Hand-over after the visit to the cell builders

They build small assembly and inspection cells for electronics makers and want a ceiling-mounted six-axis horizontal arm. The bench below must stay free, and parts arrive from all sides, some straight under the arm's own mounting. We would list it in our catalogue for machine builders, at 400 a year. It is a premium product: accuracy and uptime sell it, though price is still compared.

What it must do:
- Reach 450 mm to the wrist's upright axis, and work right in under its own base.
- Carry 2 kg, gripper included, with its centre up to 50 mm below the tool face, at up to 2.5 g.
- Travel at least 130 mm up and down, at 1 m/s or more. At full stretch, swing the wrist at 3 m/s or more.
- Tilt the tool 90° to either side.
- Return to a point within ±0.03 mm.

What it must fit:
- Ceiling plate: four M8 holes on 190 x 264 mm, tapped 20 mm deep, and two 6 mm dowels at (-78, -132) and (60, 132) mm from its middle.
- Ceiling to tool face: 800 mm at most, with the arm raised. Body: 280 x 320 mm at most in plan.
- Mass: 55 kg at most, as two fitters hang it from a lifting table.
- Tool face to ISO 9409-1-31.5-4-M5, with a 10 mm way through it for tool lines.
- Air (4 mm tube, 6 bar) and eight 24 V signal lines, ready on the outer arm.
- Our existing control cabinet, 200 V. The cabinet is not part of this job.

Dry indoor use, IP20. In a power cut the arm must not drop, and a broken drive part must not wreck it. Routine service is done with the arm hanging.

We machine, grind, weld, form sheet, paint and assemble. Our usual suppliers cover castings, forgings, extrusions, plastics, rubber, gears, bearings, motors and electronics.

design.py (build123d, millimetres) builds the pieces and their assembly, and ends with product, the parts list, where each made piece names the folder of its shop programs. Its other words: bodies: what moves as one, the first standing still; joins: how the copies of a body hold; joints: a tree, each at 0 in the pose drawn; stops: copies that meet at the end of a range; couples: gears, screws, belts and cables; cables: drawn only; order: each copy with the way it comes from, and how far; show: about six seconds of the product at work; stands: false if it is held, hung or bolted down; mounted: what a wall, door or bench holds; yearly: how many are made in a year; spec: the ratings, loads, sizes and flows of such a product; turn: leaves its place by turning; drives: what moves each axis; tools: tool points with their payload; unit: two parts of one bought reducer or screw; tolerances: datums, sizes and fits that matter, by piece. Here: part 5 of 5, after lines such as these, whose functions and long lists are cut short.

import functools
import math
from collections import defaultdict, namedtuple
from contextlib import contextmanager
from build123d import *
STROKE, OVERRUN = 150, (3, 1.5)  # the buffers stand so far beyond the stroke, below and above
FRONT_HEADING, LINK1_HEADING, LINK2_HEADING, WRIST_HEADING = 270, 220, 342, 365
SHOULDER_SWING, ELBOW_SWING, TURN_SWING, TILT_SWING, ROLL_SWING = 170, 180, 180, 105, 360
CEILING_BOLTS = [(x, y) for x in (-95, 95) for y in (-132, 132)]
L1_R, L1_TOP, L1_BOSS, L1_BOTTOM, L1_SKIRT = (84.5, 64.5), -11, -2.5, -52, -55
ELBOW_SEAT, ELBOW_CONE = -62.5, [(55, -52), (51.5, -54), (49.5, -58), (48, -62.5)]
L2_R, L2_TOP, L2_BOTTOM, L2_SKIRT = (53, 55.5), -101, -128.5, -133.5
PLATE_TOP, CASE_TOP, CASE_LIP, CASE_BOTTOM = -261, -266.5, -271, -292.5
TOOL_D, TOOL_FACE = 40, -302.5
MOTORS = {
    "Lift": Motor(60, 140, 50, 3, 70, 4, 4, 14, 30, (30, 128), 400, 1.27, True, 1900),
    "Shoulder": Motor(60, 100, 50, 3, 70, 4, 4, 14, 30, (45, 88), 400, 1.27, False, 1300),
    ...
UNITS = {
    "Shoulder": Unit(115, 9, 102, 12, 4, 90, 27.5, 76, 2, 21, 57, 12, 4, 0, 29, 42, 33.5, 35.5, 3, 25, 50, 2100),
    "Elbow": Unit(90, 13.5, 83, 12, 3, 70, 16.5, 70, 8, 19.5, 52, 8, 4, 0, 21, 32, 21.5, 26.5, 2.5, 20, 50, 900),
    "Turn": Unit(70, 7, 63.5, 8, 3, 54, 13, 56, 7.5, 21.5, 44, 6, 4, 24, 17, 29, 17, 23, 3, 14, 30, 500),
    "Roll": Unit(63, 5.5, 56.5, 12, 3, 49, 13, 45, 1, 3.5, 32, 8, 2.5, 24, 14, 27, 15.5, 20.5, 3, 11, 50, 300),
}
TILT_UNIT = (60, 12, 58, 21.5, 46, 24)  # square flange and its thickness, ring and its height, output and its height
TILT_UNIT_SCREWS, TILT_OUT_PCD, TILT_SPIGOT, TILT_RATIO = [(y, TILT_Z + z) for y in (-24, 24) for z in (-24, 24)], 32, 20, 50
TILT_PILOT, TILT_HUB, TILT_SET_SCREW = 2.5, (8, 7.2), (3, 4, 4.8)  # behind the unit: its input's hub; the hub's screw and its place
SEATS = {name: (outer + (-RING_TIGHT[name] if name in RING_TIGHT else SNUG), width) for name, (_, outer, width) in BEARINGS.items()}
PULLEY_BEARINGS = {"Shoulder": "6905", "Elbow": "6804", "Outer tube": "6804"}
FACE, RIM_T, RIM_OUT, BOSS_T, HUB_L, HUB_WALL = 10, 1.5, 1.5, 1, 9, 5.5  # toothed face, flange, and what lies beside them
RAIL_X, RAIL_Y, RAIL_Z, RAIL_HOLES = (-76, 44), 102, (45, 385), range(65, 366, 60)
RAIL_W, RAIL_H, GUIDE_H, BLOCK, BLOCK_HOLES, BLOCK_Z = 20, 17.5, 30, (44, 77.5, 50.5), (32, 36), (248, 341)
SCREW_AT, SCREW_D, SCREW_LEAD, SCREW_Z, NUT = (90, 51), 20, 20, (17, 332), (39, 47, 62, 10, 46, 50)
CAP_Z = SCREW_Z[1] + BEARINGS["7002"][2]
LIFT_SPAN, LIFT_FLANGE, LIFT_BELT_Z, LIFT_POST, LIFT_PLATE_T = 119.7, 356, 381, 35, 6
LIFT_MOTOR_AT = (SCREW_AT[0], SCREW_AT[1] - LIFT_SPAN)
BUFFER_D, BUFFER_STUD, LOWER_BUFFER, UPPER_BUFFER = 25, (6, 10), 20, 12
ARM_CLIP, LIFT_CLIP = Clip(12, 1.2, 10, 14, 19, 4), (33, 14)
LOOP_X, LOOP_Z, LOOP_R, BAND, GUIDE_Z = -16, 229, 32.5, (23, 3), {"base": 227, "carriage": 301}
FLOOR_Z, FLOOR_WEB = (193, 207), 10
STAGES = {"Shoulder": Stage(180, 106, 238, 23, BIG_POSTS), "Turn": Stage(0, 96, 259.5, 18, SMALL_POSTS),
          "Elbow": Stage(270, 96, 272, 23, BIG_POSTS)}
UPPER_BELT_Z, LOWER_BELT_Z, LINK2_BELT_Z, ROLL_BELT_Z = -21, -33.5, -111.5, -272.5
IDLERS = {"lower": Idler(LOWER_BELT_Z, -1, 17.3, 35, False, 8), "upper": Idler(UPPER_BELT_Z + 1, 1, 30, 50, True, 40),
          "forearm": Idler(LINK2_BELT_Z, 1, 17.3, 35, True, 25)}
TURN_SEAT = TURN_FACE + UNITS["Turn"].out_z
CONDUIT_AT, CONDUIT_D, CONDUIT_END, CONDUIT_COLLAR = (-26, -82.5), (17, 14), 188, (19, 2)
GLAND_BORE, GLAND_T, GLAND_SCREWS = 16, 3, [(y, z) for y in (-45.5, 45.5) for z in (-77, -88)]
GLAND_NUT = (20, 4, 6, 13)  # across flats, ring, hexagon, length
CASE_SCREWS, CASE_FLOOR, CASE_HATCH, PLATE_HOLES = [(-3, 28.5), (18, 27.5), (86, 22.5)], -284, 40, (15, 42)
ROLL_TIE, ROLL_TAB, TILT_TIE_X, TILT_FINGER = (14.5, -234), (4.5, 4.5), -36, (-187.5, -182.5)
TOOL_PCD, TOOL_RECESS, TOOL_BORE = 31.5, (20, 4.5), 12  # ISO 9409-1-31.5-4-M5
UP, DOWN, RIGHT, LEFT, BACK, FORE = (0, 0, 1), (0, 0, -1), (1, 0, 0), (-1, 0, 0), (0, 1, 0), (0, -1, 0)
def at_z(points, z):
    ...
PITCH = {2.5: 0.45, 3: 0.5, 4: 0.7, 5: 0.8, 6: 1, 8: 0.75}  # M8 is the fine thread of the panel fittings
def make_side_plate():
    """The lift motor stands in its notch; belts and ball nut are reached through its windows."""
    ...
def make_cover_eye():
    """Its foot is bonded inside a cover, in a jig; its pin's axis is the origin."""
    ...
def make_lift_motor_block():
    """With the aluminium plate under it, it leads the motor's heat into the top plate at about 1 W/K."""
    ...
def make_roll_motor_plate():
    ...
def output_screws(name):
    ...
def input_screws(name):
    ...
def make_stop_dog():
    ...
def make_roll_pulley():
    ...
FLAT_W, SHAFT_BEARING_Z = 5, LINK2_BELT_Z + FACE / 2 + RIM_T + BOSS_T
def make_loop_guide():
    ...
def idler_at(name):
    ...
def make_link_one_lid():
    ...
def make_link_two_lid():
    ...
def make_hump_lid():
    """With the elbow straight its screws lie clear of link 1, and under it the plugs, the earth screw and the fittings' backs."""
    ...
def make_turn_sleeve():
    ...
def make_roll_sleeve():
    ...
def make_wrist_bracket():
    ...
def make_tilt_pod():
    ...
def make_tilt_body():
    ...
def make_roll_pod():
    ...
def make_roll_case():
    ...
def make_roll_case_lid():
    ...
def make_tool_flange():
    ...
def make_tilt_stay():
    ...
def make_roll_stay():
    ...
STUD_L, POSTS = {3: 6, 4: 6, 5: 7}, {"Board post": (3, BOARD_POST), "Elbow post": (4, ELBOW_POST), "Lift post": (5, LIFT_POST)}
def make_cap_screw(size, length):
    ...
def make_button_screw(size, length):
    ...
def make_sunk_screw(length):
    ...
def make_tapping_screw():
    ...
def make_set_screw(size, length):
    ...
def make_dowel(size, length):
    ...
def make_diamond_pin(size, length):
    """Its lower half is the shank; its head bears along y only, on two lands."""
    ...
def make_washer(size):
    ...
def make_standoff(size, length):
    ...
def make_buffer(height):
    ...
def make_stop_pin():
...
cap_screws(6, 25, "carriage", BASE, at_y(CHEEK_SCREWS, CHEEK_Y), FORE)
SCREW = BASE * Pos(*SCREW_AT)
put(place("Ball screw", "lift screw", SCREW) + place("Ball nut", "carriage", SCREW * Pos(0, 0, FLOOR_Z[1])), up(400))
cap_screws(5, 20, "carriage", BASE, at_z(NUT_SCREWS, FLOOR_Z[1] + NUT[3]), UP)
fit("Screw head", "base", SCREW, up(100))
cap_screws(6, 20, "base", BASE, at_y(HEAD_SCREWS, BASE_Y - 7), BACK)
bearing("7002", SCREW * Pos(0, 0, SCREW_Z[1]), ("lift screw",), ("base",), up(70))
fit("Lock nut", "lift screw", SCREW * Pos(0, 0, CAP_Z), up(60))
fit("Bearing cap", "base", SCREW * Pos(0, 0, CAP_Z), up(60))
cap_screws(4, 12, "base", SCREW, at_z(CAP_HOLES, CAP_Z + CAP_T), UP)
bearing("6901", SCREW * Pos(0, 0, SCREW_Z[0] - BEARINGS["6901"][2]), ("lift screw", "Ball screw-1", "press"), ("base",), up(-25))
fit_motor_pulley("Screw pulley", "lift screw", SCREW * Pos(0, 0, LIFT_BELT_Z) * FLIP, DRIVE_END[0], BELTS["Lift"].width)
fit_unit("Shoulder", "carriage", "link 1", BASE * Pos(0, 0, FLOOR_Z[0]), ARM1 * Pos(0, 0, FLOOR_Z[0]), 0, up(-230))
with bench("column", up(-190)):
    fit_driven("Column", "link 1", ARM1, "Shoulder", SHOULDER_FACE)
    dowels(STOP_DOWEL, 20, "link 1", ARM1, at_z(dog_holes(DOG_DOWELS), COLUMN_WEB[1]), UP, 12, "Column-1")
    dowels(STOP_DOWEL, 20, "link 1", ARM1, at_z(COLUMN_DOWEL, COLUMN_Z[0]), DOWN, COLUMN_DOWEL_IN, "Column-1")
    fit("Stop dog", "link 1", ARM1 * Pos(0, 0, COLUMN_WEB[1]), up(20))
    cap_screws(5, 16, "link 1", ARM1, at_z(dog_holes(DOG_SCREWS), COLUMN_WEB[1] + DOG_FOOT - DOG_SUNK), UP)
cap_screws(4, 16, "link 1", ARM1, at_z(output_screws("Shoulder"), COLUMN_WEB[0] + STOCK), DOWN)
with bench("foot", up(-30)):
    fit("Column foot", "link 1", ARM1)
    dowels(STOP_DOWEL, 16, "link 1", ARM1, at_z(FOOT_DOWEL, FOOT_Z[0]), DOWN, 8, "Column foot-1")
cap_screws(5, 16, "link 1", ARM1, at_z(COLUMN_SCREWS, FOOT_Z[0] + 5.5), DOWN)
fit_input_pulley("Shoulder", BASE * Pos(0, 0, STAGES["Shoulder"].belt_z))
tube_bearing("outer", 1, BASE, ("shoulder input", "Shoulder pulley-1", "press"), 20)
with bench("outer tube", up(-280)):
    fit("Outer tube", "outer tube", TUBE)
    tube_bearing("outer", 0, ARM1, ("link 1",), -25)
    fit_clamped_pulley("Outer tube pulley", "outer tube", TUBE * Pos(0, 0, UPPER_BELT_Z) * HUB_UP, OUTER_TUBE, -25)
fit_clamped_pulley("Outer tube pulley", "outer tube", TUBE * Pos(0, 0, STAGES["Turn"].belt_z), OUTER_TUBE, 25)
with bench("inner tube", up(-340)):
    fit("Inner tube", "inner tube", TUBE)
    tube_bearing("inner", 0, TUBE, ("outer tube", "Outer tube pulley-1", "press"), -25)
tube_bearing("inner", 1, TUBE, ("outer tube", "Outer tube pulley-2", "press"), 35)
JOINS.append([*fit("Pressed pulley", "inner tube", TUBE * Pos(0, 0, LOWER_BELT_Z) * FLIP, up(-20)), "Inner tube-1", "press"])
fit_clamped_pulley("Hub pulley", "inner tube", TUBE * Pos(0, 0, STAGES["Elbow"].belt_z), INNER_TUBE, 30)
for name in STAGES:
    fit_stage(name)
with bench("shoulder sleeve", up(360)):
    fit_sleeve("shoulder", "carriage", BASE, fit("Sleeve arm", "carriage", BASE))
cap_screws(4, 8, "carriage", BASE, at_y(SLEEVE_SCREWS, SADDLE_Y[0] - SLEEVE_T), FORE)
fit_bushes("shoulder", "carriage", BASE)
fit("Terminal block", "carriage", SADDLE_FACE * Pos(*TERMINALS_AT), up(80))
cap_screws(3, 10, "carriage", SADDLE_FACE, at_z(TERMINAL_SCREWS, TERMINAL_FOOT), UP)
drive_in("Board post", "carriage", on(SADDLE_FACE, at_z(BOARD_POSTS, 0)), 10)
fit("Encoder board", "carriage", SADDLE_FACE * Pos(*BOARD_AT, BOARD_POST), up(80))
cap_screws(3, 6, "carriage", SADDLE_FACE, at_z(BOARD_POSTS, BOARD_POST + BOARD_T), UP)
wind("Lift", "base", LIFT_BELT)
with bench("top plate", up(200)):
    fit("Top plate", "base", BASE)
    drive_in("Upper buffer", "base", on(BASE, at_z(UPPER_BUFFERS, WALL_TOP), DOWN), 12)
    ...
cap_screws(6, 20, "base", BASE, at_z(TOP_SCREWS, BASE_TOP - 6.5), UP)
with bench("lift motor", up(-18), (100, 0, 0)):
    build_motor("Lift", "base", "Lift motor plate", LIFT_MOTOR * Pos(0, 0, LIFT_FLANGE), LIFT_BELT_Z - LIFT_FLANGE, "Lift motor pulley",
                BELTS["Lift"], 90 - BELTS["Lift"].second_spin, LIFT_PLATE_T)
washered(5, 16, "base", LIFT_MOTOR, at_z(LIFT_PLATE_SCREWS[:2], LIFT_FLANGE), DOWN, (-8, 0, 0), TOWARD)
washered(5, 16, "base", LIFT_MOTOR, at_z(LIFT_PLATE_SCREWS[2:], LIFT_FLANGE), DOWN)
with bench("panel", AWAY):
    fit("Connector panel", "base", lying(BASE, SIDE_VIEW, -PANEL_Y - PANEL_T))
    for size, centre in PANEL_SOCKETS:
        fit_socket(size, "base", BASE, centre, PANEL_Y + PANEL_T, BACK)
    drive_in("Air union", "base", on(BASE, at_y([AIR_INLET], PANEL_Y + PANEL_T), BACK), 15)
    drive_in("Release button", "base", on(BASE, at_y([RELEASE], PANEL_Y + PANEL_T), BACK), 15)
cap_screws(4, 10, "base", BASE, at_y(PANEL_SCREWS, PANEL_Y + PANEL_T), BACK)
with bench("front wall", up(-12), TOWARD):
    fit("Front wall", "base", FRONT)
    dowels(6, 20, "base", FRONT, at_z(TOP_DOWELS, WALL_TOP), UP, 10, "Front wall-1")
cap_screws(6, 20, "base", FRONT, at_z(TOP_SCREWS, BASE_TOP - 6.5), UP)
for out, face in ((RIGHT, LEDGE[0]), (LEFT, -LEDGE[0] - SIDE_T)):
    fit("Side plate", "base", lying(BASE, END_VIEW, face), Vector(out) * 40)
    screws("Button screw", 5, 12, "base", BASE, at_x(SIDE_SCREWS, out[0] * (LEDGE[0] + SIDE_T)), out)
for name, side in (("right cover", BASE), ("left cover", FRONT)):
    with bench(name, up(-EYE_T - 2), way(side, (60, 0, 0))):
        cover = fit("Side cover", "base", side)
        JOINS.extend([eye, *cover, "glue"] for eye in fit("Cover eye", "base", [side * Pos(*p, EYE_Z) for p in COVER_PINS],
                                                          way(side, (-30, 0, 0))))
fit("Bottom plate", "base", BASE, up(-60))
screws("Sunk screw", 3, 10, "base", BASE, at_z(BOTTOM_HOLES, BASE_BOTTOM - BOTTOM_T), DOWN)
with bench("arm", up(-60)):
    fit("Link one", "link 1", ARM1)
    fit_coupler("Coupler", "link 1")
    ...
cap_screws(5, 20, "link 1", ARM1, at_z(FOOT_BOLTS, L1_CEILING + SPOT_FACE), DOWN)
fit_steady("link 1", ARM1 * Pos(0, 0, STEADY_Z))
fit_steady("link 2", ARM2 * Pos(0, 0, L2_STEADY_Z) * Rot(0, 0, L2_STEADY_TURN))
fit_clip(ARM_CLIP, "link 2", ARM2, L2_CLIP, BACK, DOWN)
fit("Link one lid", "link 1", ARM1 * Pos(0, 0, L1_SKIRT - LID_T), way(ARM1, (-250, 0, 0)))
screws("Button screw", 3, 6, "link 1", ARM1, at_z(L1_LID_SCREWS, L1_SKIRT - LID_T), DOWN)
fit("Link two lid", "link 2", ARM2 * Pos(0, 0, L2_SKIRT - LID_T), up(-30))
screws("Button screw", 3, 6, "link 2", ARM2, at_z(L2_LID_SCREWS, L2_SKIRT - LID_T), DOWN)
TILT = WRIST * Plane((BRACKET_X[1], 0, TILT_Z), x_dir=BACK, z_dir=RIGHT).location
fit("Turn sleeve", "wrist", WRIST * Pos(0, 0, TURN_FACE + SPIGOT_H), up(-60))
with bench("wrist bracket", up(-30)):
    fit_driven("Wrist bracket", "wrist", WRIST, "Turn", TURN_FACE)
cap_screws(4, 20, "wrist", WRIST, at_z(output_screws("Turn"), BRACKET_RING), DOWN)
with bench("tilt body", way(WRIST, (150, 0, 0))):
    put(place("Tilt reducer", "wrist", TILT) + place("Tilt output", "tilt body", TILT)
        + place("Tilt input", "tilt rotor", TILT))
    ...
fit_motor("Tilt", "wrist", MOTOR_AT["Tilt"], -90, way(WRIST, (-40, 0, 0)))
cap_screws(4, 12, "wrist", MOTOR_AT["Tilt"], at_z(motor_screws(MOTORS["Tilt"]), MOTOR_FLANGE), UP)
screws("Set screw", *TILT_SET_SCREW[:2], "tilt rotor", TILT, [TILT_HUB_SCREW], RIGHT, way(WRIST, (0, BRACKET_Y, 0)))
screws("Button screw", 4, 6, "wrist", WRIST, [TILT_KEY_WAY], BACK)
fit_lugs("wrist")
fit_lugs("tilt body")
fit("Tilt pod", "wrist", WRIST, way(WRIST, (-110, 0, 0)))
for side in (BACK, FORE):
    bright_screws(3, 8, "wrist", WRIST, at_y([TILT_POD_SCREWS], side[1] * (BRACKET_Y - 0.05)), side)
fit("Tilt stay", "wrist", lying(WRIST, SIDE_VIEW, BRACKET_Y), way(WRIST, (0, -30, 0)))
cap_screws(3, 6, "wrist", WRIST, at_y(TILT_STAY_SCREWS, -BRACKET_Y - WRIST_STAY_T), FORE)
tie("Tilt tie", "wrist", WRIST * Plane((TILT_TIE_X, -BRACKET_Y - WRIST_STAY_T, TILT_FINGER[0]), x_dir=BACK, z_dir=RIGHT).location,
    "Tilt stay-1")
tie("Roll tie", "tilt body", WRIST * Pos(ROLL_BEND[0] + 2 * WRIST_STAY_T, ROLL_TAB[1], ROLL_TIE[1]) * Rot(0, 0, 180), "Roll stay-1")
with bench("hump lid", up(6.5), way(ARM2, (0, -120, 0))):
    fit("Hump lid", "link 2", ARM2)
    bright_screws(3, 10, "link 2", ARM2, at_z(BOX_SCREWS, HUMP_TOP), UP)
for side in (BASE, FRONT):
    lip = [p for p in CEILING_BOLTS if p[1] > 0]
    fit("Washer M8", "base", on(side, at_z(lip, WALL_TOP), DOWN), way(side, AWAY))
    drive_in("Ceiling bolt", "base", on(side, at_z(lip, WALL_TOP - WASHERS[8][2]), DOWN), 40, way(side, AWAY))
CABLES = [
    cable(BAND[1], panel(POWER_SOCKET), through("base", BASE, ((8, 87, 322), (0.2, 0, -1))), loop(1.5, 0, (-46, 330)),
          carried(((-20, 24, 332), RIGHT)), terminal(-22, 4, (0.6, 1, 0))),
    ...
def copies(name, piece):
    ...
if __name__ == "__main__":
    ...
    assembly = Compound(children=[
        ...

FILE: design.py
        *copies("Link one lid", make_link_one_lid()),  # Link one lid
        *copies("Link two lid", make_link_two_lid()),  # Link two lid
        *copies("Turn sleeve", make_turn_sleeve()),  # Turn sleeve
        *copies("Wrist bracket", make_wrist_bracket()),  # Wrist bracket
        *copies("Tilt body", make_tilt_body()),  # Tilt body
        *copies("Roll case", make_roll_case()),  # Roll case
        *copies("Roll pulley", make_roll_pulley()),  # Roll pulley
        *copies("Roll motor plate", make_roll_motor_plate()),  # Roll motor plate
        *copies("Roll case lid", make_roll_case_lid()),  # Roll case lid
        *copies("Roll sleeve", make_roll_sleeve()),  # Roll sleeve
        *copies("Tool flange", make_tool_flange()),  # Tool flange
        *copies("Roll pod", make_roll_pod()),  # Roll pod
        *copies("Roll stay", make_roll_stay()),  # Roll stay
        *copies("Tilt pod", make_tilt_pod()),  # Tilt pod
        *copies("Tilt stay", make_tilt_stay()),  # Tilt stay
        *copies("Side plate", make_side_plate()),  # Side plate
        *copies("Loop guide", make_loop_guide()),  # Loop guide
        *copies("Lift motor block", make_lift_motor_block()),  # Lift motor block
        *copies("Stop dog", make_stop_dog()),  # Stop dog
        *copies("Hump lid", make_hump_lid()),  # Hump lid
        *copies("Cover eye", make_cover_eye()),  # Cover eye
        *copies("Rail", make_rail()),  # Rail
        *copies("Guide block", make_guide_block()),  # Guide block
        *copies("Earth lug", make_earth_lug()),  # Earth lug
        *copies("Buffer", make_buffer(LOWER_BUFFER)),  # Buffer
        *copies("Upper buffer", make_buffer(UPPER_BUFFER)),  # Upper buffer
        *copies("Ball screw", make_ball_screw()),  # Ball screw
        *copies("Ball nut", make_ball_nut()),  # Ball nut
        *copies("Bearing 7002 inner", make_inner_ring("7002")),  # Bearing 7002 inner
        *copies("Bearing 7002 outer", make_outer_ring("7002")),  # Bearing 7002 outer
        *copies("Lock nut", make_lock_nut()),  # Lock nut
        *copies("Bearing 6901 inner", make_inner_ring("6901")),  # Bearing 6901 inner
        *copies("Bearing 6901 outer", make_outer_ring("6901")),  # Bearing 6901 outer
        *copies("Screw pulley", make_motor_pulley(*MOTOR_PULLEYS["Screw pulley"])),  # Screw pulley
        *copies("Shoulder reducer", make_unit_housing("Shoulder")),  # Shoulder reducer
        *copies("Shoulder output", make_unit_output("Shoulder")),  # Shoulder output
        *copies("Shoulder input", make_unit_input("Shoulder")),  # Shoulder input
        *copies("Stop pin", make_stop_pin()),  # Stop pin
        *copies("Stop bush", make_stop_bush()),  # Stop bush
        *copies("Bearing 6905 inner", make_inner_ring("6905")),  # Bearing 6905 inner
        *copies("Bearing 6905 outer", make_outer_ring("6905")),  # Bearing 6905 outer
        *copies("Bearing 6804 inner", make_inner_ring("6804")),  # Bearing 6804 inner
        *copies("Bearing 6804 outer", make_outer_ring("6804")),  # Bearing 6804 outer
        *copies("Cable clip 12", make_clip(ARM_CLIP)),  # Cable clip 12
        *copies("Shoulder stator", make_stator("Shoulder")),  # Shoulder stator
        *copies("Shoulder rotor", make_rotor("Shoulder")),  # Shoulder rotor
        *copies("Motor pulley", make_motor_pulley(*MOTOR_PULLEYS["Motor pulley"])),  # Motor pulley
        *copies("Shoulder belt", make_belt(BELTS["Shoulder"])),  # Shoulder belt
        *copies("Turn stator", make_stator("Turn")),  # Turn stator
        *copies("Turn rotor", make_rotor("Turn")),  # Turn rotor
        *copies("Turn motor pulley", make_motor_pulley(*MOTOR_PULLEYS["Turn motor pulley"])),  # Turn motor pulley
        *copies("Tube belt", make_belt(BELTS["Tube"])),  # Tube belt
        *copies("Sleeve bush", make_sleeve_bush()),  # Sleeve bush
        *copies("Terminal block", make_terminal_block()),  # Terminal block
        *copies("Board post", make_standoff(*POSTS["Board post"])),  # Board post
        *copies("Elbow stator", make_stator("Elbow")),  # Elbow stator
        *copies("Elbow rotor", make_rotor("Elbow")),  # Elbow rotor
        *copies("Lift post", make_standoff(*POSTS["Lift post"])),  # Lift post
        *copies("Lift belt", make_belt(BELTS["Lift"])),  # Lift belt
        *copies("Lift stator", make_stator("Lift")),  # Lift stator
        *copies("Lift rotor", make_rotor("Lift")),  # Lift rotor
        *copies("Lift motor pulley", make_motor_pulley(*MOTOR_PULLEYS["Lift motor pulley"])),  # Lift motor pulley
        *copies("Large socket", make_socket("large")),  # Large socket
        *copies("Small socket", make_socket("small")),  # Small socket
        *copies("Socket cap", make_socket_cap()),  # Socket cap
        *copies("Air union", make_air_union()),  # Air union
        *copies("Release button", make_release_button()),  # Release button
        *copies("Coupler", make_coupler("link 1")),  # Coupler
        *copies("Wrist coupler", make_coupler("link 2")),  # Wrist coupler
        *copies("Elbow reducer", make_unit_housing("Elbow")),  # Elbow reducer
        *copies("Elbow output", make_unit_output("Elbow")),  # Elbow output
        *copies("Elbow input", make_unit_input("Elbow")),  # Elbow input
        *copies("Link belt", make_belt(BELTS["Link"])),  # Link belt
        *copies("Turn reducer", make_unit_housing("Turn")),  # Turn reducer
        *copies("Turn output", make_unit_output("Turn")),  # Turn output
        *copies("Turn input", make_unit_input("Turn")),  # Turn input
        *copies("Conduit", make_conduit()),  # Conduit
        *copies("Gland nut", make_gland_nut()),  # Gland nut
        *copies("Conduit tie", make_conduit_tie()),  # Conduit tie
        *copies("Upper belt", make_belt(BELTS["Upper"])),  # Upper belt
        *copies("Elbow post", make_standoff(*POSTS["Elbow post"])),  # Elbow post
        *copies("Tilt reducer", make_tilt_housing()),  # Tilt reducer
        *copies("Tilt output", make_tilt_output()),  # Tilt output
        *copies("Tilt input", make_tilt_input()),  # Tilt input
        *copies("Roll reducer", make_unit_housing("Roll")),  # Roll reducer
        *copies("Roll output", make_unit_output("Roll")),  # Roll output
        *copies("Roll input", make_unit_input("Roll")),  # Roll input
        *copies("Roll belt", make_belt(BELTS["Roll"])),  # Roll belt
        *copies("Roll stator", make_stator("Roll")),  # Roll stator
        *copies("Roll rotor", make_rotor("Roll")),  # Roll rotor
        *copies("Roll motor pulley", make_motor_pulley(*MOTOR_PULLEYS["Roll motor pulley"])),  # Roll motor pulley
        *copies("Tilt stator", make_stator("Tilt")),  # Tilt stator
        *copies("Tilt rotor", make_rotor("Tilt")),  # Tilt rotor
        *copies("Tilt tie", make_stay_tie(24, TILT_FINGER[1] - TILT_FINGER[0])),  # Tilt tie
        *copies("Roll tie", make_stay_tie(9, 2 * ROLL_TAB[1])),  # Roll tie
        *copies("Loop tie", make_stay_tie(12, BAND[0])),  # Loop tie
        *copies("Bright screw M2.5x6", make_cap_screw(2.5, 6)),  # Bright screw M2.5x6
        *copies("Bright screw M3x10", make_cap_screw(3, 10)),  # Bright screw M3x10
        *copies("Bright screw M3x12", make_cap_screw(3, 12)),  # Bright screw M3x12
        *copies("Bright screw M3x20", make_cap_screw(3, 20)),  # Bright screw M3x20
        *copies("Bright screw M3x6", make_cap_screw(3, 6)),  # Bright screw M3x6
        *copies("Bright screw M3x8", make_cap_screw(3, 8)),  # Bright screw M3x8
        *copies("Bright screw M4x6", make_cap_screw(4, 6)),  # Bright screw M4x6
        *copies("Button screw M3x6", make_button_screw(3, 6)),  # Button screw M3x6
        *copies("Button screw M4x6", make_button_screw(4, 6)),  # Button screw M4x6
        *copies("Button screw M5x8", make_button_screw(5, 8)),  # Button screw M5x8
        *copies("Button screw M5x12", make_button_screw(5, 12)),  # Button screw M5x12
        *copies("Button screw M5x25", make_button_screw(5, 25)),  # Button screw M5x25
        *copies("Button screw M5x40", make_button_screw(5, 40)),  # Button screw M5x40
        *copies("Cap screw M2.5x8", make_cap_screw(2.5, 8)),  # Cap screw M2.5x8
        *copies("Cap screw M3x10", make_cap_screw(3, 10)),  # Cap screw M3x10
        *copies("Cap screw M3x12", make_cap_screw(3, 12)),  # Cap screw M3x12
        *copies("Cap screw M3x14", make_cap_screw(3, 14)),  # Cap screw M3x14
        *copies("Cap screw M3x6", make_cap_screw(3, 6)),  # Cap screw M3x6
        *copies("Cap screw M3x8", make_cap_screw(3, 8)),  # Cap screw M3x8
        *copies("Cap screw M4x10", make_cap_screw(4, 10)),  # Cap screw M4x10
        *copies("Cap screw M4x12", make_cap_screw(4, 12)),  # Cap screw M4x12
        *copies("Cap screw M4x16", make_cap_screw(4, 16)),  # Cap screw M4x16
        *copies("Cap screw M4x20", make_cap_screw(4, 20)),  # Cap screw M4x20
        *copies("Cap screw M4x6", make_cap_screw(4, 6)),  # Cap screw M4x6
        *copies("Cap screw M4x8", make_cap_screw(4, 8)),  # Cap screw M4x8
        *copies("Cap screw M5x12", make_cap_screw(5, 12)),  # Cap screw M5x12
        *copies("Cap screw M5x16", make_cap_screw(5, 16)),  # Cap screw M5x16
        *copies("Cap screw M5x20", make_cap_screw(5, 20)),  # Cap screw M5x20
        *copies("Cap screw M5x35", make_cap_screw(5, 35)),  # Cap screw M5x35
        *copies("Cap screw M6x20", make_cap_screw(6, 20)),  # Cap screw M6x20
        *copies("Cap screw M6x25", make_cap_screw(6, 25)),  # Cap screw M6x25
        *copies("Ceiling bolt", make_cap_screw(8, 35)),  # Ceiling bolt
        *copies("Diamond pin", make_diamond_pin(4, 12)),  # Diamond pin
        *copies("Dowel 3x12", make_dowel(3, 12)),  # Dowel 3x12
        *copies("Dowel 4x24", make_dowel(4, 24)),  # Dowel 4x24
        *copies("Dowel 6x20", make_dowel(6, 20)),  # Dowel 6x20
        *copies("Dowel 8x16", make_dowel(8, 16)),  # Dowel 8x16
        *copies("Dowel 8x20", make_dowel(8, 20)),  # Dowel 8x20
        *copies("Set screw M3x4", make_set_screw(3, 4)),  # Set screw M3x4
        *copies("Set screw M4x5", make_set_screw(4, 5)),  # Set screw M4x5
        *copies("Set screw M4x6", make_set_screw(4, 6)),  # Set screw M4x6
        *copies("Sunk screw M3x10", make_sunk_screw(10)),  # Sunk screw M3x10
        *copies("Sunk screw M3x8", make_sunk_screw(8)),  # Sunk screw M3x8
        *copies("Tapping screw", make_tapping_screw()),  # Tapping screw
        *copies("Washer M5", make_washer(5)),  # Washer M5
        *copies("Washer M8", make_washer(8)),  # Washer M8
    ])


# ================================================================ the product
IRON, CAST, ALLOY, SHEET, MILD = "cast iron", "aluminium A356", "aluminium 6061-T6", "aluminium 5052-H32", "mild steel S235"
WHITE, MOULDED = "#f1f1f3 paint", "#f1f1f3 plastic"
MADE = {
    (IRON, WHITE): ["Lift frame", "Front wall"],
    (CAST, WHITE): ["Link one", "Link two", "Column", "Wrist bracket", "Tilt body"],
    (CAST, "aluminium"): ["Carriage"],
    (ALLOY, WHITE): ["Top plate", "Column foot", "Connector box", "Roll case"],
    (ALLOY, "aluminium"): ["Saddle", "Screw head", "Shoulder pulley", "Elbow pulley", "Turn pulley", "Roll pulley", "Outer tube pulley",
                           "Hub pulley", "Pressed pulley", "Idler", "Lift motor block"],
    (SHEET, WHITE): ["Bottom plate", "Connector panel", "Link one lid", "Link two lid", "Gland plate", "Hump lid", "Roll case lid"],
    (SHEET, "aluminium"): ["Lift motor plate"],
    (MILD, "zinc steel"): ["Bearing cap", "Side plate", "Motor plate", "Turn motor plate", "Roll motor plate", "Idler arm",
                           "Loop guide", "Sleeve arm", "Sleeve bridge", "Shoulder sleeve", "Elbow sleeve"],
    ("structural steel S355", "black paint"): ["Harness stay", "Tilt stay", "Roll stay"],
    ("steel C45", "steel"): ["Outer tube", "Inner tube", "Elbow shaft"],
    ("steel C45", "blackened steel"): ["Tool flange", "Idler stud", "Idler spacer"],
    ("alloy steel 42CrMo4", "blackened steel"): ["Stop dog"],
    ("acetal (POM)", "black plastic"): ["Turn sleeve", "Roll sleeve", "Sleeve steady"],
    ("ABS", MOULDED): ["Side cover", "Dome", "Hood", "Tilt pod", "Roll pod", "Cover eye"],
    ("FR4", "green plastic"): ["Encoder board"],
}
STANDARDS = {"Cap": "ISO4762", "Bright": "ISO4762", "Button": "ISO7380", "Sunk": "ISO10642", "Set": "ISO4026", "Dowel": "ISO2338",
             "Washer": "ISO7089"}


def bought(name, material, finish, grams, *threads):
    return {"bought": name, "material": material, "finish": finish, "grams": grams,
            **({"threads": [t for some in threads for t in some]} if threads else {})}


def thread(size, points, along, length, male=False, pitch=None):
    return [{"male": male, "d": size, "pitch": pitch or PITCH[size], "from": list(p), "to": list(Vector(p) + Vector(along) * length)}
            for p in points]


ORIGIN = [(0, 0, 0)]
PIECES = {name: {"folder": name.lower().replace(" ", "_"), "material": material, "finish": finish}
          for (material, finish), names in MADE.items() for name in names}
for name in COPIES:
    if (kind := name.split()[0]) in STANDARDS:
        PIECES[name] = {"bought": f"{STANDARDS[kind]} {name.split()[-1]}",
                        "finish": {"Bright": "stainless steel", "Dowel": "steel"}.get(kind, "blackened steel")}
for name, motor in MOTORS.items():
    sold_as = f"AC servo motor {motor.watts} W 200 V, {motor.torque} N m, {motor.square} square, absolute encoder" + (", 24 V spring brake"
        if motor.brake else "")
    PIECES[f"{name} stator"] = bought(sold_as, "steel", "dark grey paint", round(0.8 * motor.grams))
    PIECES[f"{name} rotor"] = bought(sold_as, "steel", "steel", round(0.2 * motor.grams))
for name, unit in UNITS.items():
    sold_as = f"hollow strain wave reducer size {unit.size}, {unit.ratio}:1, sealed, with crossed roller bearing" + (
        "" if name == "Shoulder" else ", flat housing built to order")
    PIECES[f"{name} reducer"] = bought(sold_as, "steel", "blackened steel", round(0.45 * unit.grams))
    PIECES[f"{name} output"] = bought(sold_as, "steel", "blackened steel", round(0.4 * unit.grams),
                                      thread(unit.out_screw, at_z(output_screws(name), -unit.out_z), UP, OUT_TAP[unit.out_screw]))
    PIECES[f"{name} input"] = bought(sold_as, "steel", "steel", round(0.15 * unit.grams),
                                     thread(unit.in_screw, at_z(input_screws(name), unit.in_z), DOWN, IN_TAP))
for name, belt in BELTS.items():
    PIECES[f"{name} belt"] = bought(f"timing belt round-tooth 3 mm, {belt.width} wide, endless, {belt.teeth} teeth", "rubber",
                                    "black rubber", round(0.0066 * belt.width * belt.teeth, 1)) | {"flexible": True}
for name, (teeth, bore, width, flanges) in MOTOR_PULLEYS.items():
    PIECES[name] = bought(f"timing pulley 3M, {teeth} teeth, {width} mm belt, bore {bore}, " + ("one flange", "two flanges")[flanges - 1],
                          "aluminium", "aluminium", round(teeth**2 * (width + 5) / 520), thread(4, [pulley_screw(bore, width)], LEFT, 5))
for name, (size, length) in POSTS.items():
    PIECES[name] = bought(f"male-female hexagon standoff M{size} x {length}", "steel", "zinc steel", round(size**2 * length / 65, 1),
                          thread(size, ORIGIN, DOWN, STUD_L[size], True), thread(size, [(0, 0, length)], DOWN, min(10, length - 1)))
for ring in ("inner", "outer"):
    PIECES[f"Bearing 6901 {ring}"] = {"bought": "BEARING 6901"}
    # The tubes run at motor speed with both rings tight: their bearings have seals that do not rub, and wide clearance
    PIECES[f"Bearing 6804 {ring}"] = bought("deep groove ball bearing 6804-2RZ C3, 20 x 32 x 7", "bearing steel", "steel",
                                            {"inner": 7, "outer": 11}[ring])
    PIECES[f"Bearing 6905 {ring}"] = bought("deep groove ball bearing 6905-2RZ C3, 25 x 42 x 9", "bearing steel", "steel",
                                            {"inner": 15, "outer": 27}[ring])
    PIECES[f"Bearing 7002 {ring}"] = bought("angular contact ball bearing pair 7002 DB, 15 x 32 x 18", "bearing steel", "steel",
                                            {"inner": 22, "outer": 42}[ring])
GUIDE = "profile rail and carriage 20, standard, 340 long, 17.8 kN"
BALL_SCREW = "ball screw and nut 20 x 20, thread 315 long, 11.1 kN"
TILT_SOLD_AS = f"strain wave reducer size 11, {TILT_RATIO}:1, square flange, with crossed roller bearing"
PIECES |= {
    "Rail": bought(GUIDE, "bearing steel", "ground steel", 750),
    "Guide block": bought(GUIDE, "bearing steel", "ground steel", 300, thread(5, BLOCK_TAPS, BACK, BLOCK_TAP)),
    "Ball screw": bought(BALL_SCREW, "bearing steel", "bright steel", 810,
                         thread(15, [(0, 0, DRIVE_END[1])], DOWN, DRIVE_END[1] - CAP_Z + 2, True, 1)),
    "Ball nut": bought(BALL_SCREW, "bearing steel", "grey steel", 380),
    "Lock nut": bought("bearing lock nut M15 x 1, with locking screw", "steel", "blackened steel", 18,
                       thread(15, ORIGIN, UP, LOCK_NUT[1], pitch=1)),
    "Tilt reducer": bought(TILT_SOLD_AS, "steel", "grey steel", 190),
    "Tilt output": bought(TILT_SOLD_AS, "steel", "blackened steel", 130, thread(3, at_z(TILT_TAPS, TILT_UNIT[5]), DOWN, OUT_TAP[3])),
    "Tilt input": bought(TILT_SOLD_AS, "steel", "steel", 30, thread(TILT_SET_SCREW[0], [TILT_HUB_SCREW], LEFT, TILT_SET_SCREW[1])),
    **{name: bought(f"polyurethane buffer {BUFFER_D} x {height}, {shore} Shore A, with M6 stud", "polyurethane rubber", "black rubber",
                    height + 4, thread(BUFFER_STUD[0], ORIGIN, DOWN, BUFFER_STUD[1], True))
       for name, height, shore in (("Buffer", LOWER_BUFFER, 80), ("Upper buffer", UPPER_BUFFER, 90))},
    "Cable clip 12": bought("nylon cable clamp for a 12 mm bundle, 10 wide, M4", "PA6", "black plastic", 1.2),
    "Stop pin": bought("headed pin 14 x 55, ISO 2341 A, hardened", "hardened steel, 55 HRC", "ground steel", 78),
    "Diamond pin": bought("diamond locating pin 12 long, press-in shank 4, head 3.96, ground", "hardened steel, 55 HRC", "ground steel", 1),
    "Stop bush": bought("polyurethane bush 14 x 40 x 40, 90 Shore A", "polyurethane rubber", "black rubber", 53),
    "Sleeve bush": bought("slit ribbed end bush for 13 mm bore", "PA6", "black plastic", 0.2),
    "Coupler": bought("holder with five keyed 8 mm in-line plugs, 250 V, 3 A, and a 4 mm air union", "PA6", "white plastic", 16),
    "Wrist coupler": bought("holder with four keyed 8 mm in-line plugs, 250 V, 3 A", "PA6", "white plastic", 11),
    "Earth lug": bought("ring terminal M4, 1.5 mm2, crimped", "copper", "tin", 0.8),
    "Terminal block": bought("spring-clamp terminal block, 32 poles, 400 V, 10 A", "PA6", "grey plastic", 28),
    # The two large sockets are keyed differently
    "Large socket": bought("keyed circular flange socket, 25.4 across, 26 poles, 600 V, 7.5 A", "PBT-GF30", "black plastic", 26),
    "Small socket": bought("keyed circular flange socket, shell 16, 10 poles, 30 V, 2 A", "PBT-GF30", "black plastic", 10,
                           thread(16, [(0, 0, SOCKET_OUT)], DOWN, 8, True, 1)),
    "Socket cap": bought("dust cap M16 x 1", "PA6", "black plastic", 2, thread(16, [(0, 0, SOCKET_OUT)], DOWN, 8, pitch=1)),
    "Air union": bought("push-in bulkhead union M8 x 0.75, 4 mm tube, 10 bar", "brass", "nickel", 7, thread(8, ORIGIN, DOWN, 8, True)),
    "Release button": bought("push button M8 x 0.75, momentary, 24 V 1 A", "stainless steel", "stainless steel", 5,
                             thread(8, ORIGIN, DOWN, 8, True)),
    "Conduit": bought("corrugated conduit 17 mm, bore 14, with threaded end bush", "PA12", "black plastic", 8,
                      thread(CONDUIT_D[0], ORIGIN, UP, GLAND_T + GLAND_NUT[3], True, 1)),
    "Gland nut": bought("nut of the conduit's end bush, M17 x 1", "PA6", "black plastic", 1.4,
                        thread(CONDUIT_D[0], ORIGIN, UP, GLAND_NUT[3], pitch=1)),
    **{name: bought("cable tie 3.6 x 140, nylon, 180 N", "PA6", "black plastic", 0.4) | {"flexible": True}
       for name in ("Conduit tie", "Tilt tie", "Roll tie", "Loop tie")},
    "Tapping screw": {"bought": "TAPPING 2.9x13"},
    "Ceiling bolt": {"bought": "ISO4762 M8x35", "finish": "blackened steel"},
}


def hinge(name, parent, frame, at=(0, 0, 0), swing=None, drawn=0, moves=None, axis=UP):
    limits = {"range": [-swing - drawn, swing - drawn]} if swing else {}
    return {"name": name, "type": "hinge", "on": parent, "moves": moves or name, "at": spot(frame, at), "axis": way(frame, axis), **limits}


def geared(name, ratio):
    return {"follows": f"{name.lower()} input", "drive": name.lower(), "ratio": -ratio, "between": [f"{name} input-1", f"{name} output-1"],
            "unit": True}


def belted(follows, drive, follower, driver, belt, **more):
    return {"follows": follows, "drive": drive, "between": [follower, driver], "belt": belt, **more}


def drive(name, rated, peak, speed, **more):
    return {"joint": name.lower(), "by": [f"{name} stator-1", f"{name} rotor-1"], "rated": rated, "peak": peak, "speed": speed,
            "brake": MOTORS[name].brake, **more}


def ring_seat(outer, width):
    """A pulley's bearing seat is held close, so that it still grips when warm and leaves the bearing its clearance when cold."""
    return {"features": [{"at": [outer / 2, 0, (FACE - width) / 2], "size": "JS6", "ra": 0.8}]}


product = {
    "name": "Ceiling-hung six-axis horizontal arm, 450 mm reach",
    "yearly": 400,
    "pieces": PIECES,
    "tolerances": {f"{name} pulley": ring_seat(*SEATS[kind]) for name, kind in PULLEY_BEARINGS.items()},
    "bodies": dict(BODIES),
    "joins": JOINS,

    "joints": [
        {"name": "lift", "type": "slide", "on": "base", "moves": "carriage", "at": spot(BASE, (RAIL_X[1], RAIL_Y - RAIL_H / 2, BLOCK_Z[0])),
         "axis": list(UP), "range": [-STROKE - OVERRUN[0], OVERRUN[1]]},
        hinge("shoulder", "carriage", BASE, (0, 0, FLOOR_Z[0]), SHOULDER_SWING, LINK1_HEADING - FRONT_HEADING, "link 1"),
        hinge("elbow", "link 1", ELBOW, (0, 0, ELBOW_SEAT), ELBOW_SWING, LINK2_HEADING - LINK1_HEADING, "link 2"),
        hinge("turn", "link 2", TURN, (0, 0, TURN_SEAT), TURN_SWING, WRIST_HEADING - LINK2_HEADING - 90, "wrist"),
        hinge("tilt", "wrist", TILT, (0, 0, 10), TILT_SWING, moves="tilt body"),
        hinge("roll", "tilt body", WRIST, (0, 0, CASE_BOTTOM), ROLL_SWING, moves="tool"),
        hinge("lift screw", "base", SCREW, (0, 0, SCREW_Z[1])),
        hinge("lift rotor", "base", BASE, (*LIFT_MOTOR_AT, LIFT_FLANGE)),
        hinge("shoulder input", "carriage", BASE, (0, 0, FLOOR_Z[1])),
        hinge("elbow input", "link 1", ELBOW, (0, 0, L1_BOTTOM)),
        hinge("turn input", "link 2", TURN, (0, 0, L2_BOTTOM)),
        hinge("roll input", "tilt body", WRIST, (0, 0, CASE_FLOOR)),
        hinge("outer tube", "link 1", BASE),
        hinge("inner tube", "link 1", BASE, (0, 0, UPPER_BELT_Z)),
        hinge("elbow shaft", "link 2", ELBOW, (0, 0, SHAFT_BEARING_Z)),
        *[hinge(f"{name.lower()} rotor", "carriage", MOTOR_AT[name]) for name in STAGES],
        hinge("tilt rotor", "wrist", MOTOR_AT["Tilt"], axis=DOWN),
        hinge("roll rotor", "tilt body", MOTOR_AT["Roll"]),
        *[hinge(f"{name} idler", body, frame, (*idler_at(name), IDLERS[name].z))
          for name, body, frame in (("lower", "link 1", ARM1), ("upper", "link 1", ARM1), ("forearm", "link 2", ARM2))],
    ],
    "stops": [{"joint": "lift", "at": OVERRUN[1], "between": ["Saddle-1", "Upper buffer-1"]},
              {"joint": "lift", "at": -STROKE - OVERRUN[0], "between": ["Buffer-1", "Lift frame-1"]}],
    # The shoulder also turns the motors of elbow and turn one for one, and the elbow that of turn; the couples leave this out
    "couples": [
        {"follows": "lift screw", "drive": "lift", "ratio": -360 / SCREW_LEAD, "between": ["Ball screw-1", "Ball nut-1"], "unit": True},
        belted("lift rotor", "lift screw", "Lift motor pulley-1", "Screw pulley-1", "Lift belt-1"),
        *[geared(name, unit.ratio) for name, unit in UNITS.items()],
        geared("Tilt", TILT_RATIO) | {"follows": "tilt rotor"},
        belted("shoulder rotor", "shoulder input", "Motor pulley-1", "Shoulder pulley-1", "Shoulder belt-1"),
        belted("inner tube", "elbow input", "Pressed pulley-1", "Elbow pulley-1", "Link belt-1"),
        belted("elbow rotor", "inner tube", "Motor pulley-2", "Hub pulley-1", "Tube belt-2"),
        belted("elbow shaft", "turn input", "Pressed pulley-2", "Turn pulley-1", "Link belt-2"),
        belted("outer tube", "elbow shaft", "Outer tube pulley-1", "Hub pulley-2", "Upper belt-1"),
        belted("turn rotor", "outer tube", "Turn motor pulley-1", "Outer tube pulley-2", "Tube belt-1"),
        belted("roll rotor", "roll input", "Roll motor pulley-1", "Roll pulley-1", "Roll belt-1"),
        belted("lower idler", "elbow input", "Idler-1", "Elbow pulley-1", "Link belt-1", crossed=True),
        belted("upper idler", "outer tube", "Idler-2", "Outer tube pulley-1", "Upper belt-1", crossed=True),
        belted("forearm idler", "turn input", "Idler-3", "Turn pulley-1", "Link belt-2", crossed=True),
    ],
    # The lift is rated by its motor and screw, the others by their reducers. The turn motor also goes with the shoulder
    "drives": [drive("Lift", 540, 800, 1200), drive("Shoulder", 39, 98, 450), drive("Elbow", 17, 39, 720, **{"with": "shoulder"}),
               drive("Turn", 4, 9, 1200, **{"with": "elbow"}),
               drive("Tilt", 3.5, 8.3, 720), drive("Roll", 2.3, 5, 720)],
    "tools": [{"on": "Tool flange-1", "at": spot(WRIST, (0, 0, TOOL_FACE)), "payload_kg": 2}],
    # The controller's cabinet holds all drivers and supplies, and its two-channel stop button opens the contactors of the six drivers.
    # Three flat high-flex bands, 3 thick, roll through the lift's loop on 10 times their thickness; they are drawn by that thickness.
    # Motor rail: 200 V three-phase from six drivers by the power socket (7.5 A a pin). Peak currents: lift and shoulder 7 A, elbow 4.5 A,
    #   turn 3 A, tilt and roll 1.8 A. The lift's 5 mm cable starts at the socket. The others take the power band to the terminal block:
    #   23 wide, with nine cores of 0.5 mm2 and ten of 0.2 mm2 in two layers. From there 5 mm cables (0.5 mm2) go to the carriage's motors.
    #   In the arm, where they are twisted, the lines are single ETFE wires in braid: five of 0.2 mm2 (1.0 across) make 3.5 mm. They go by
    #   both couplers to the wrist, where they have a jacket. Power, encoder and user lines never share a plug.
    #   Each driver has its breaker, trips on overload, and shorts its motor when it is off, so that a released arm sinks slowly.
    # Earth: a wire of its own, 1 mm2, goes without a plug from ring to ring: socket, frame, carriage, both links, wrist bracket and tilt
    #   body, 0.06 ohm in all. It crosses the tilt axis with the roll motor's lines. Each motor is earthed by its flange, on bare metal.
    # Brake rail: 24 V, 1 A, from the drivers' brake outputs, in the power lines of lift, tilt and roll. The release button feeds the
    #   lift's brake.
    # Encoder rail: 5 V, 1 A, and a serial pair for each encoder, by the encoder socket. The lift's cable starts there; the encoder band ends
    #   on the board, which passes on to the other five. Its 3.6 V cell keeps the turn counts of all six, the lift's by two cores of the band.
    # User lines: ten cores of 24 V, 1 A, by the third band, the terminal block and link 1's coupler, and 4 mm air at 6 bar, from the panel
    #   to the hump. There is no fan.
    "cables": CABLES,
    "order": ORDER,
    "show": [
        {"move": {"shoulder": 45, "elbow": -70, "turn": 70}, "seconds": 1.2},
        {"move": {"lift": -STROKE, "roll": 90}, "seconds": 0.8},
        {"move": {"lift": -20}, "seconds": 0.6},
        {"move": {"shoulder": 130, "elbow": -200, "turn": 160, "tilt": 80, "roll": -180}, "seconds": 1.7},
        {"move": {"lift": -110, "roll": 0}, "seconds": 0.7},
        {"move": {"lift": 0, "shoulder": 0, "elbow": 0, "turn": 0, "tilt": 0}, "seconds": 1.6},
    ],
    "stands": False,
    "mounted": ["Top plate-1", *[f"Ceiling bolt-{k + 1}" for k in range(len(CEILING_BOLTS))]],
    "spec": {"grams": 44000, "volts": 200, "ip": 20, "mates": [["Tool flange-1", f"PCD {TOOL_PCD}"]],
             "loads": [{"on": "Tool flange-1", "newtons": 50, "way": list(DOWN), "at": spot(WRIST, (0, 0, TOOL_FACE))}]},  # payload at 2.5 g
}
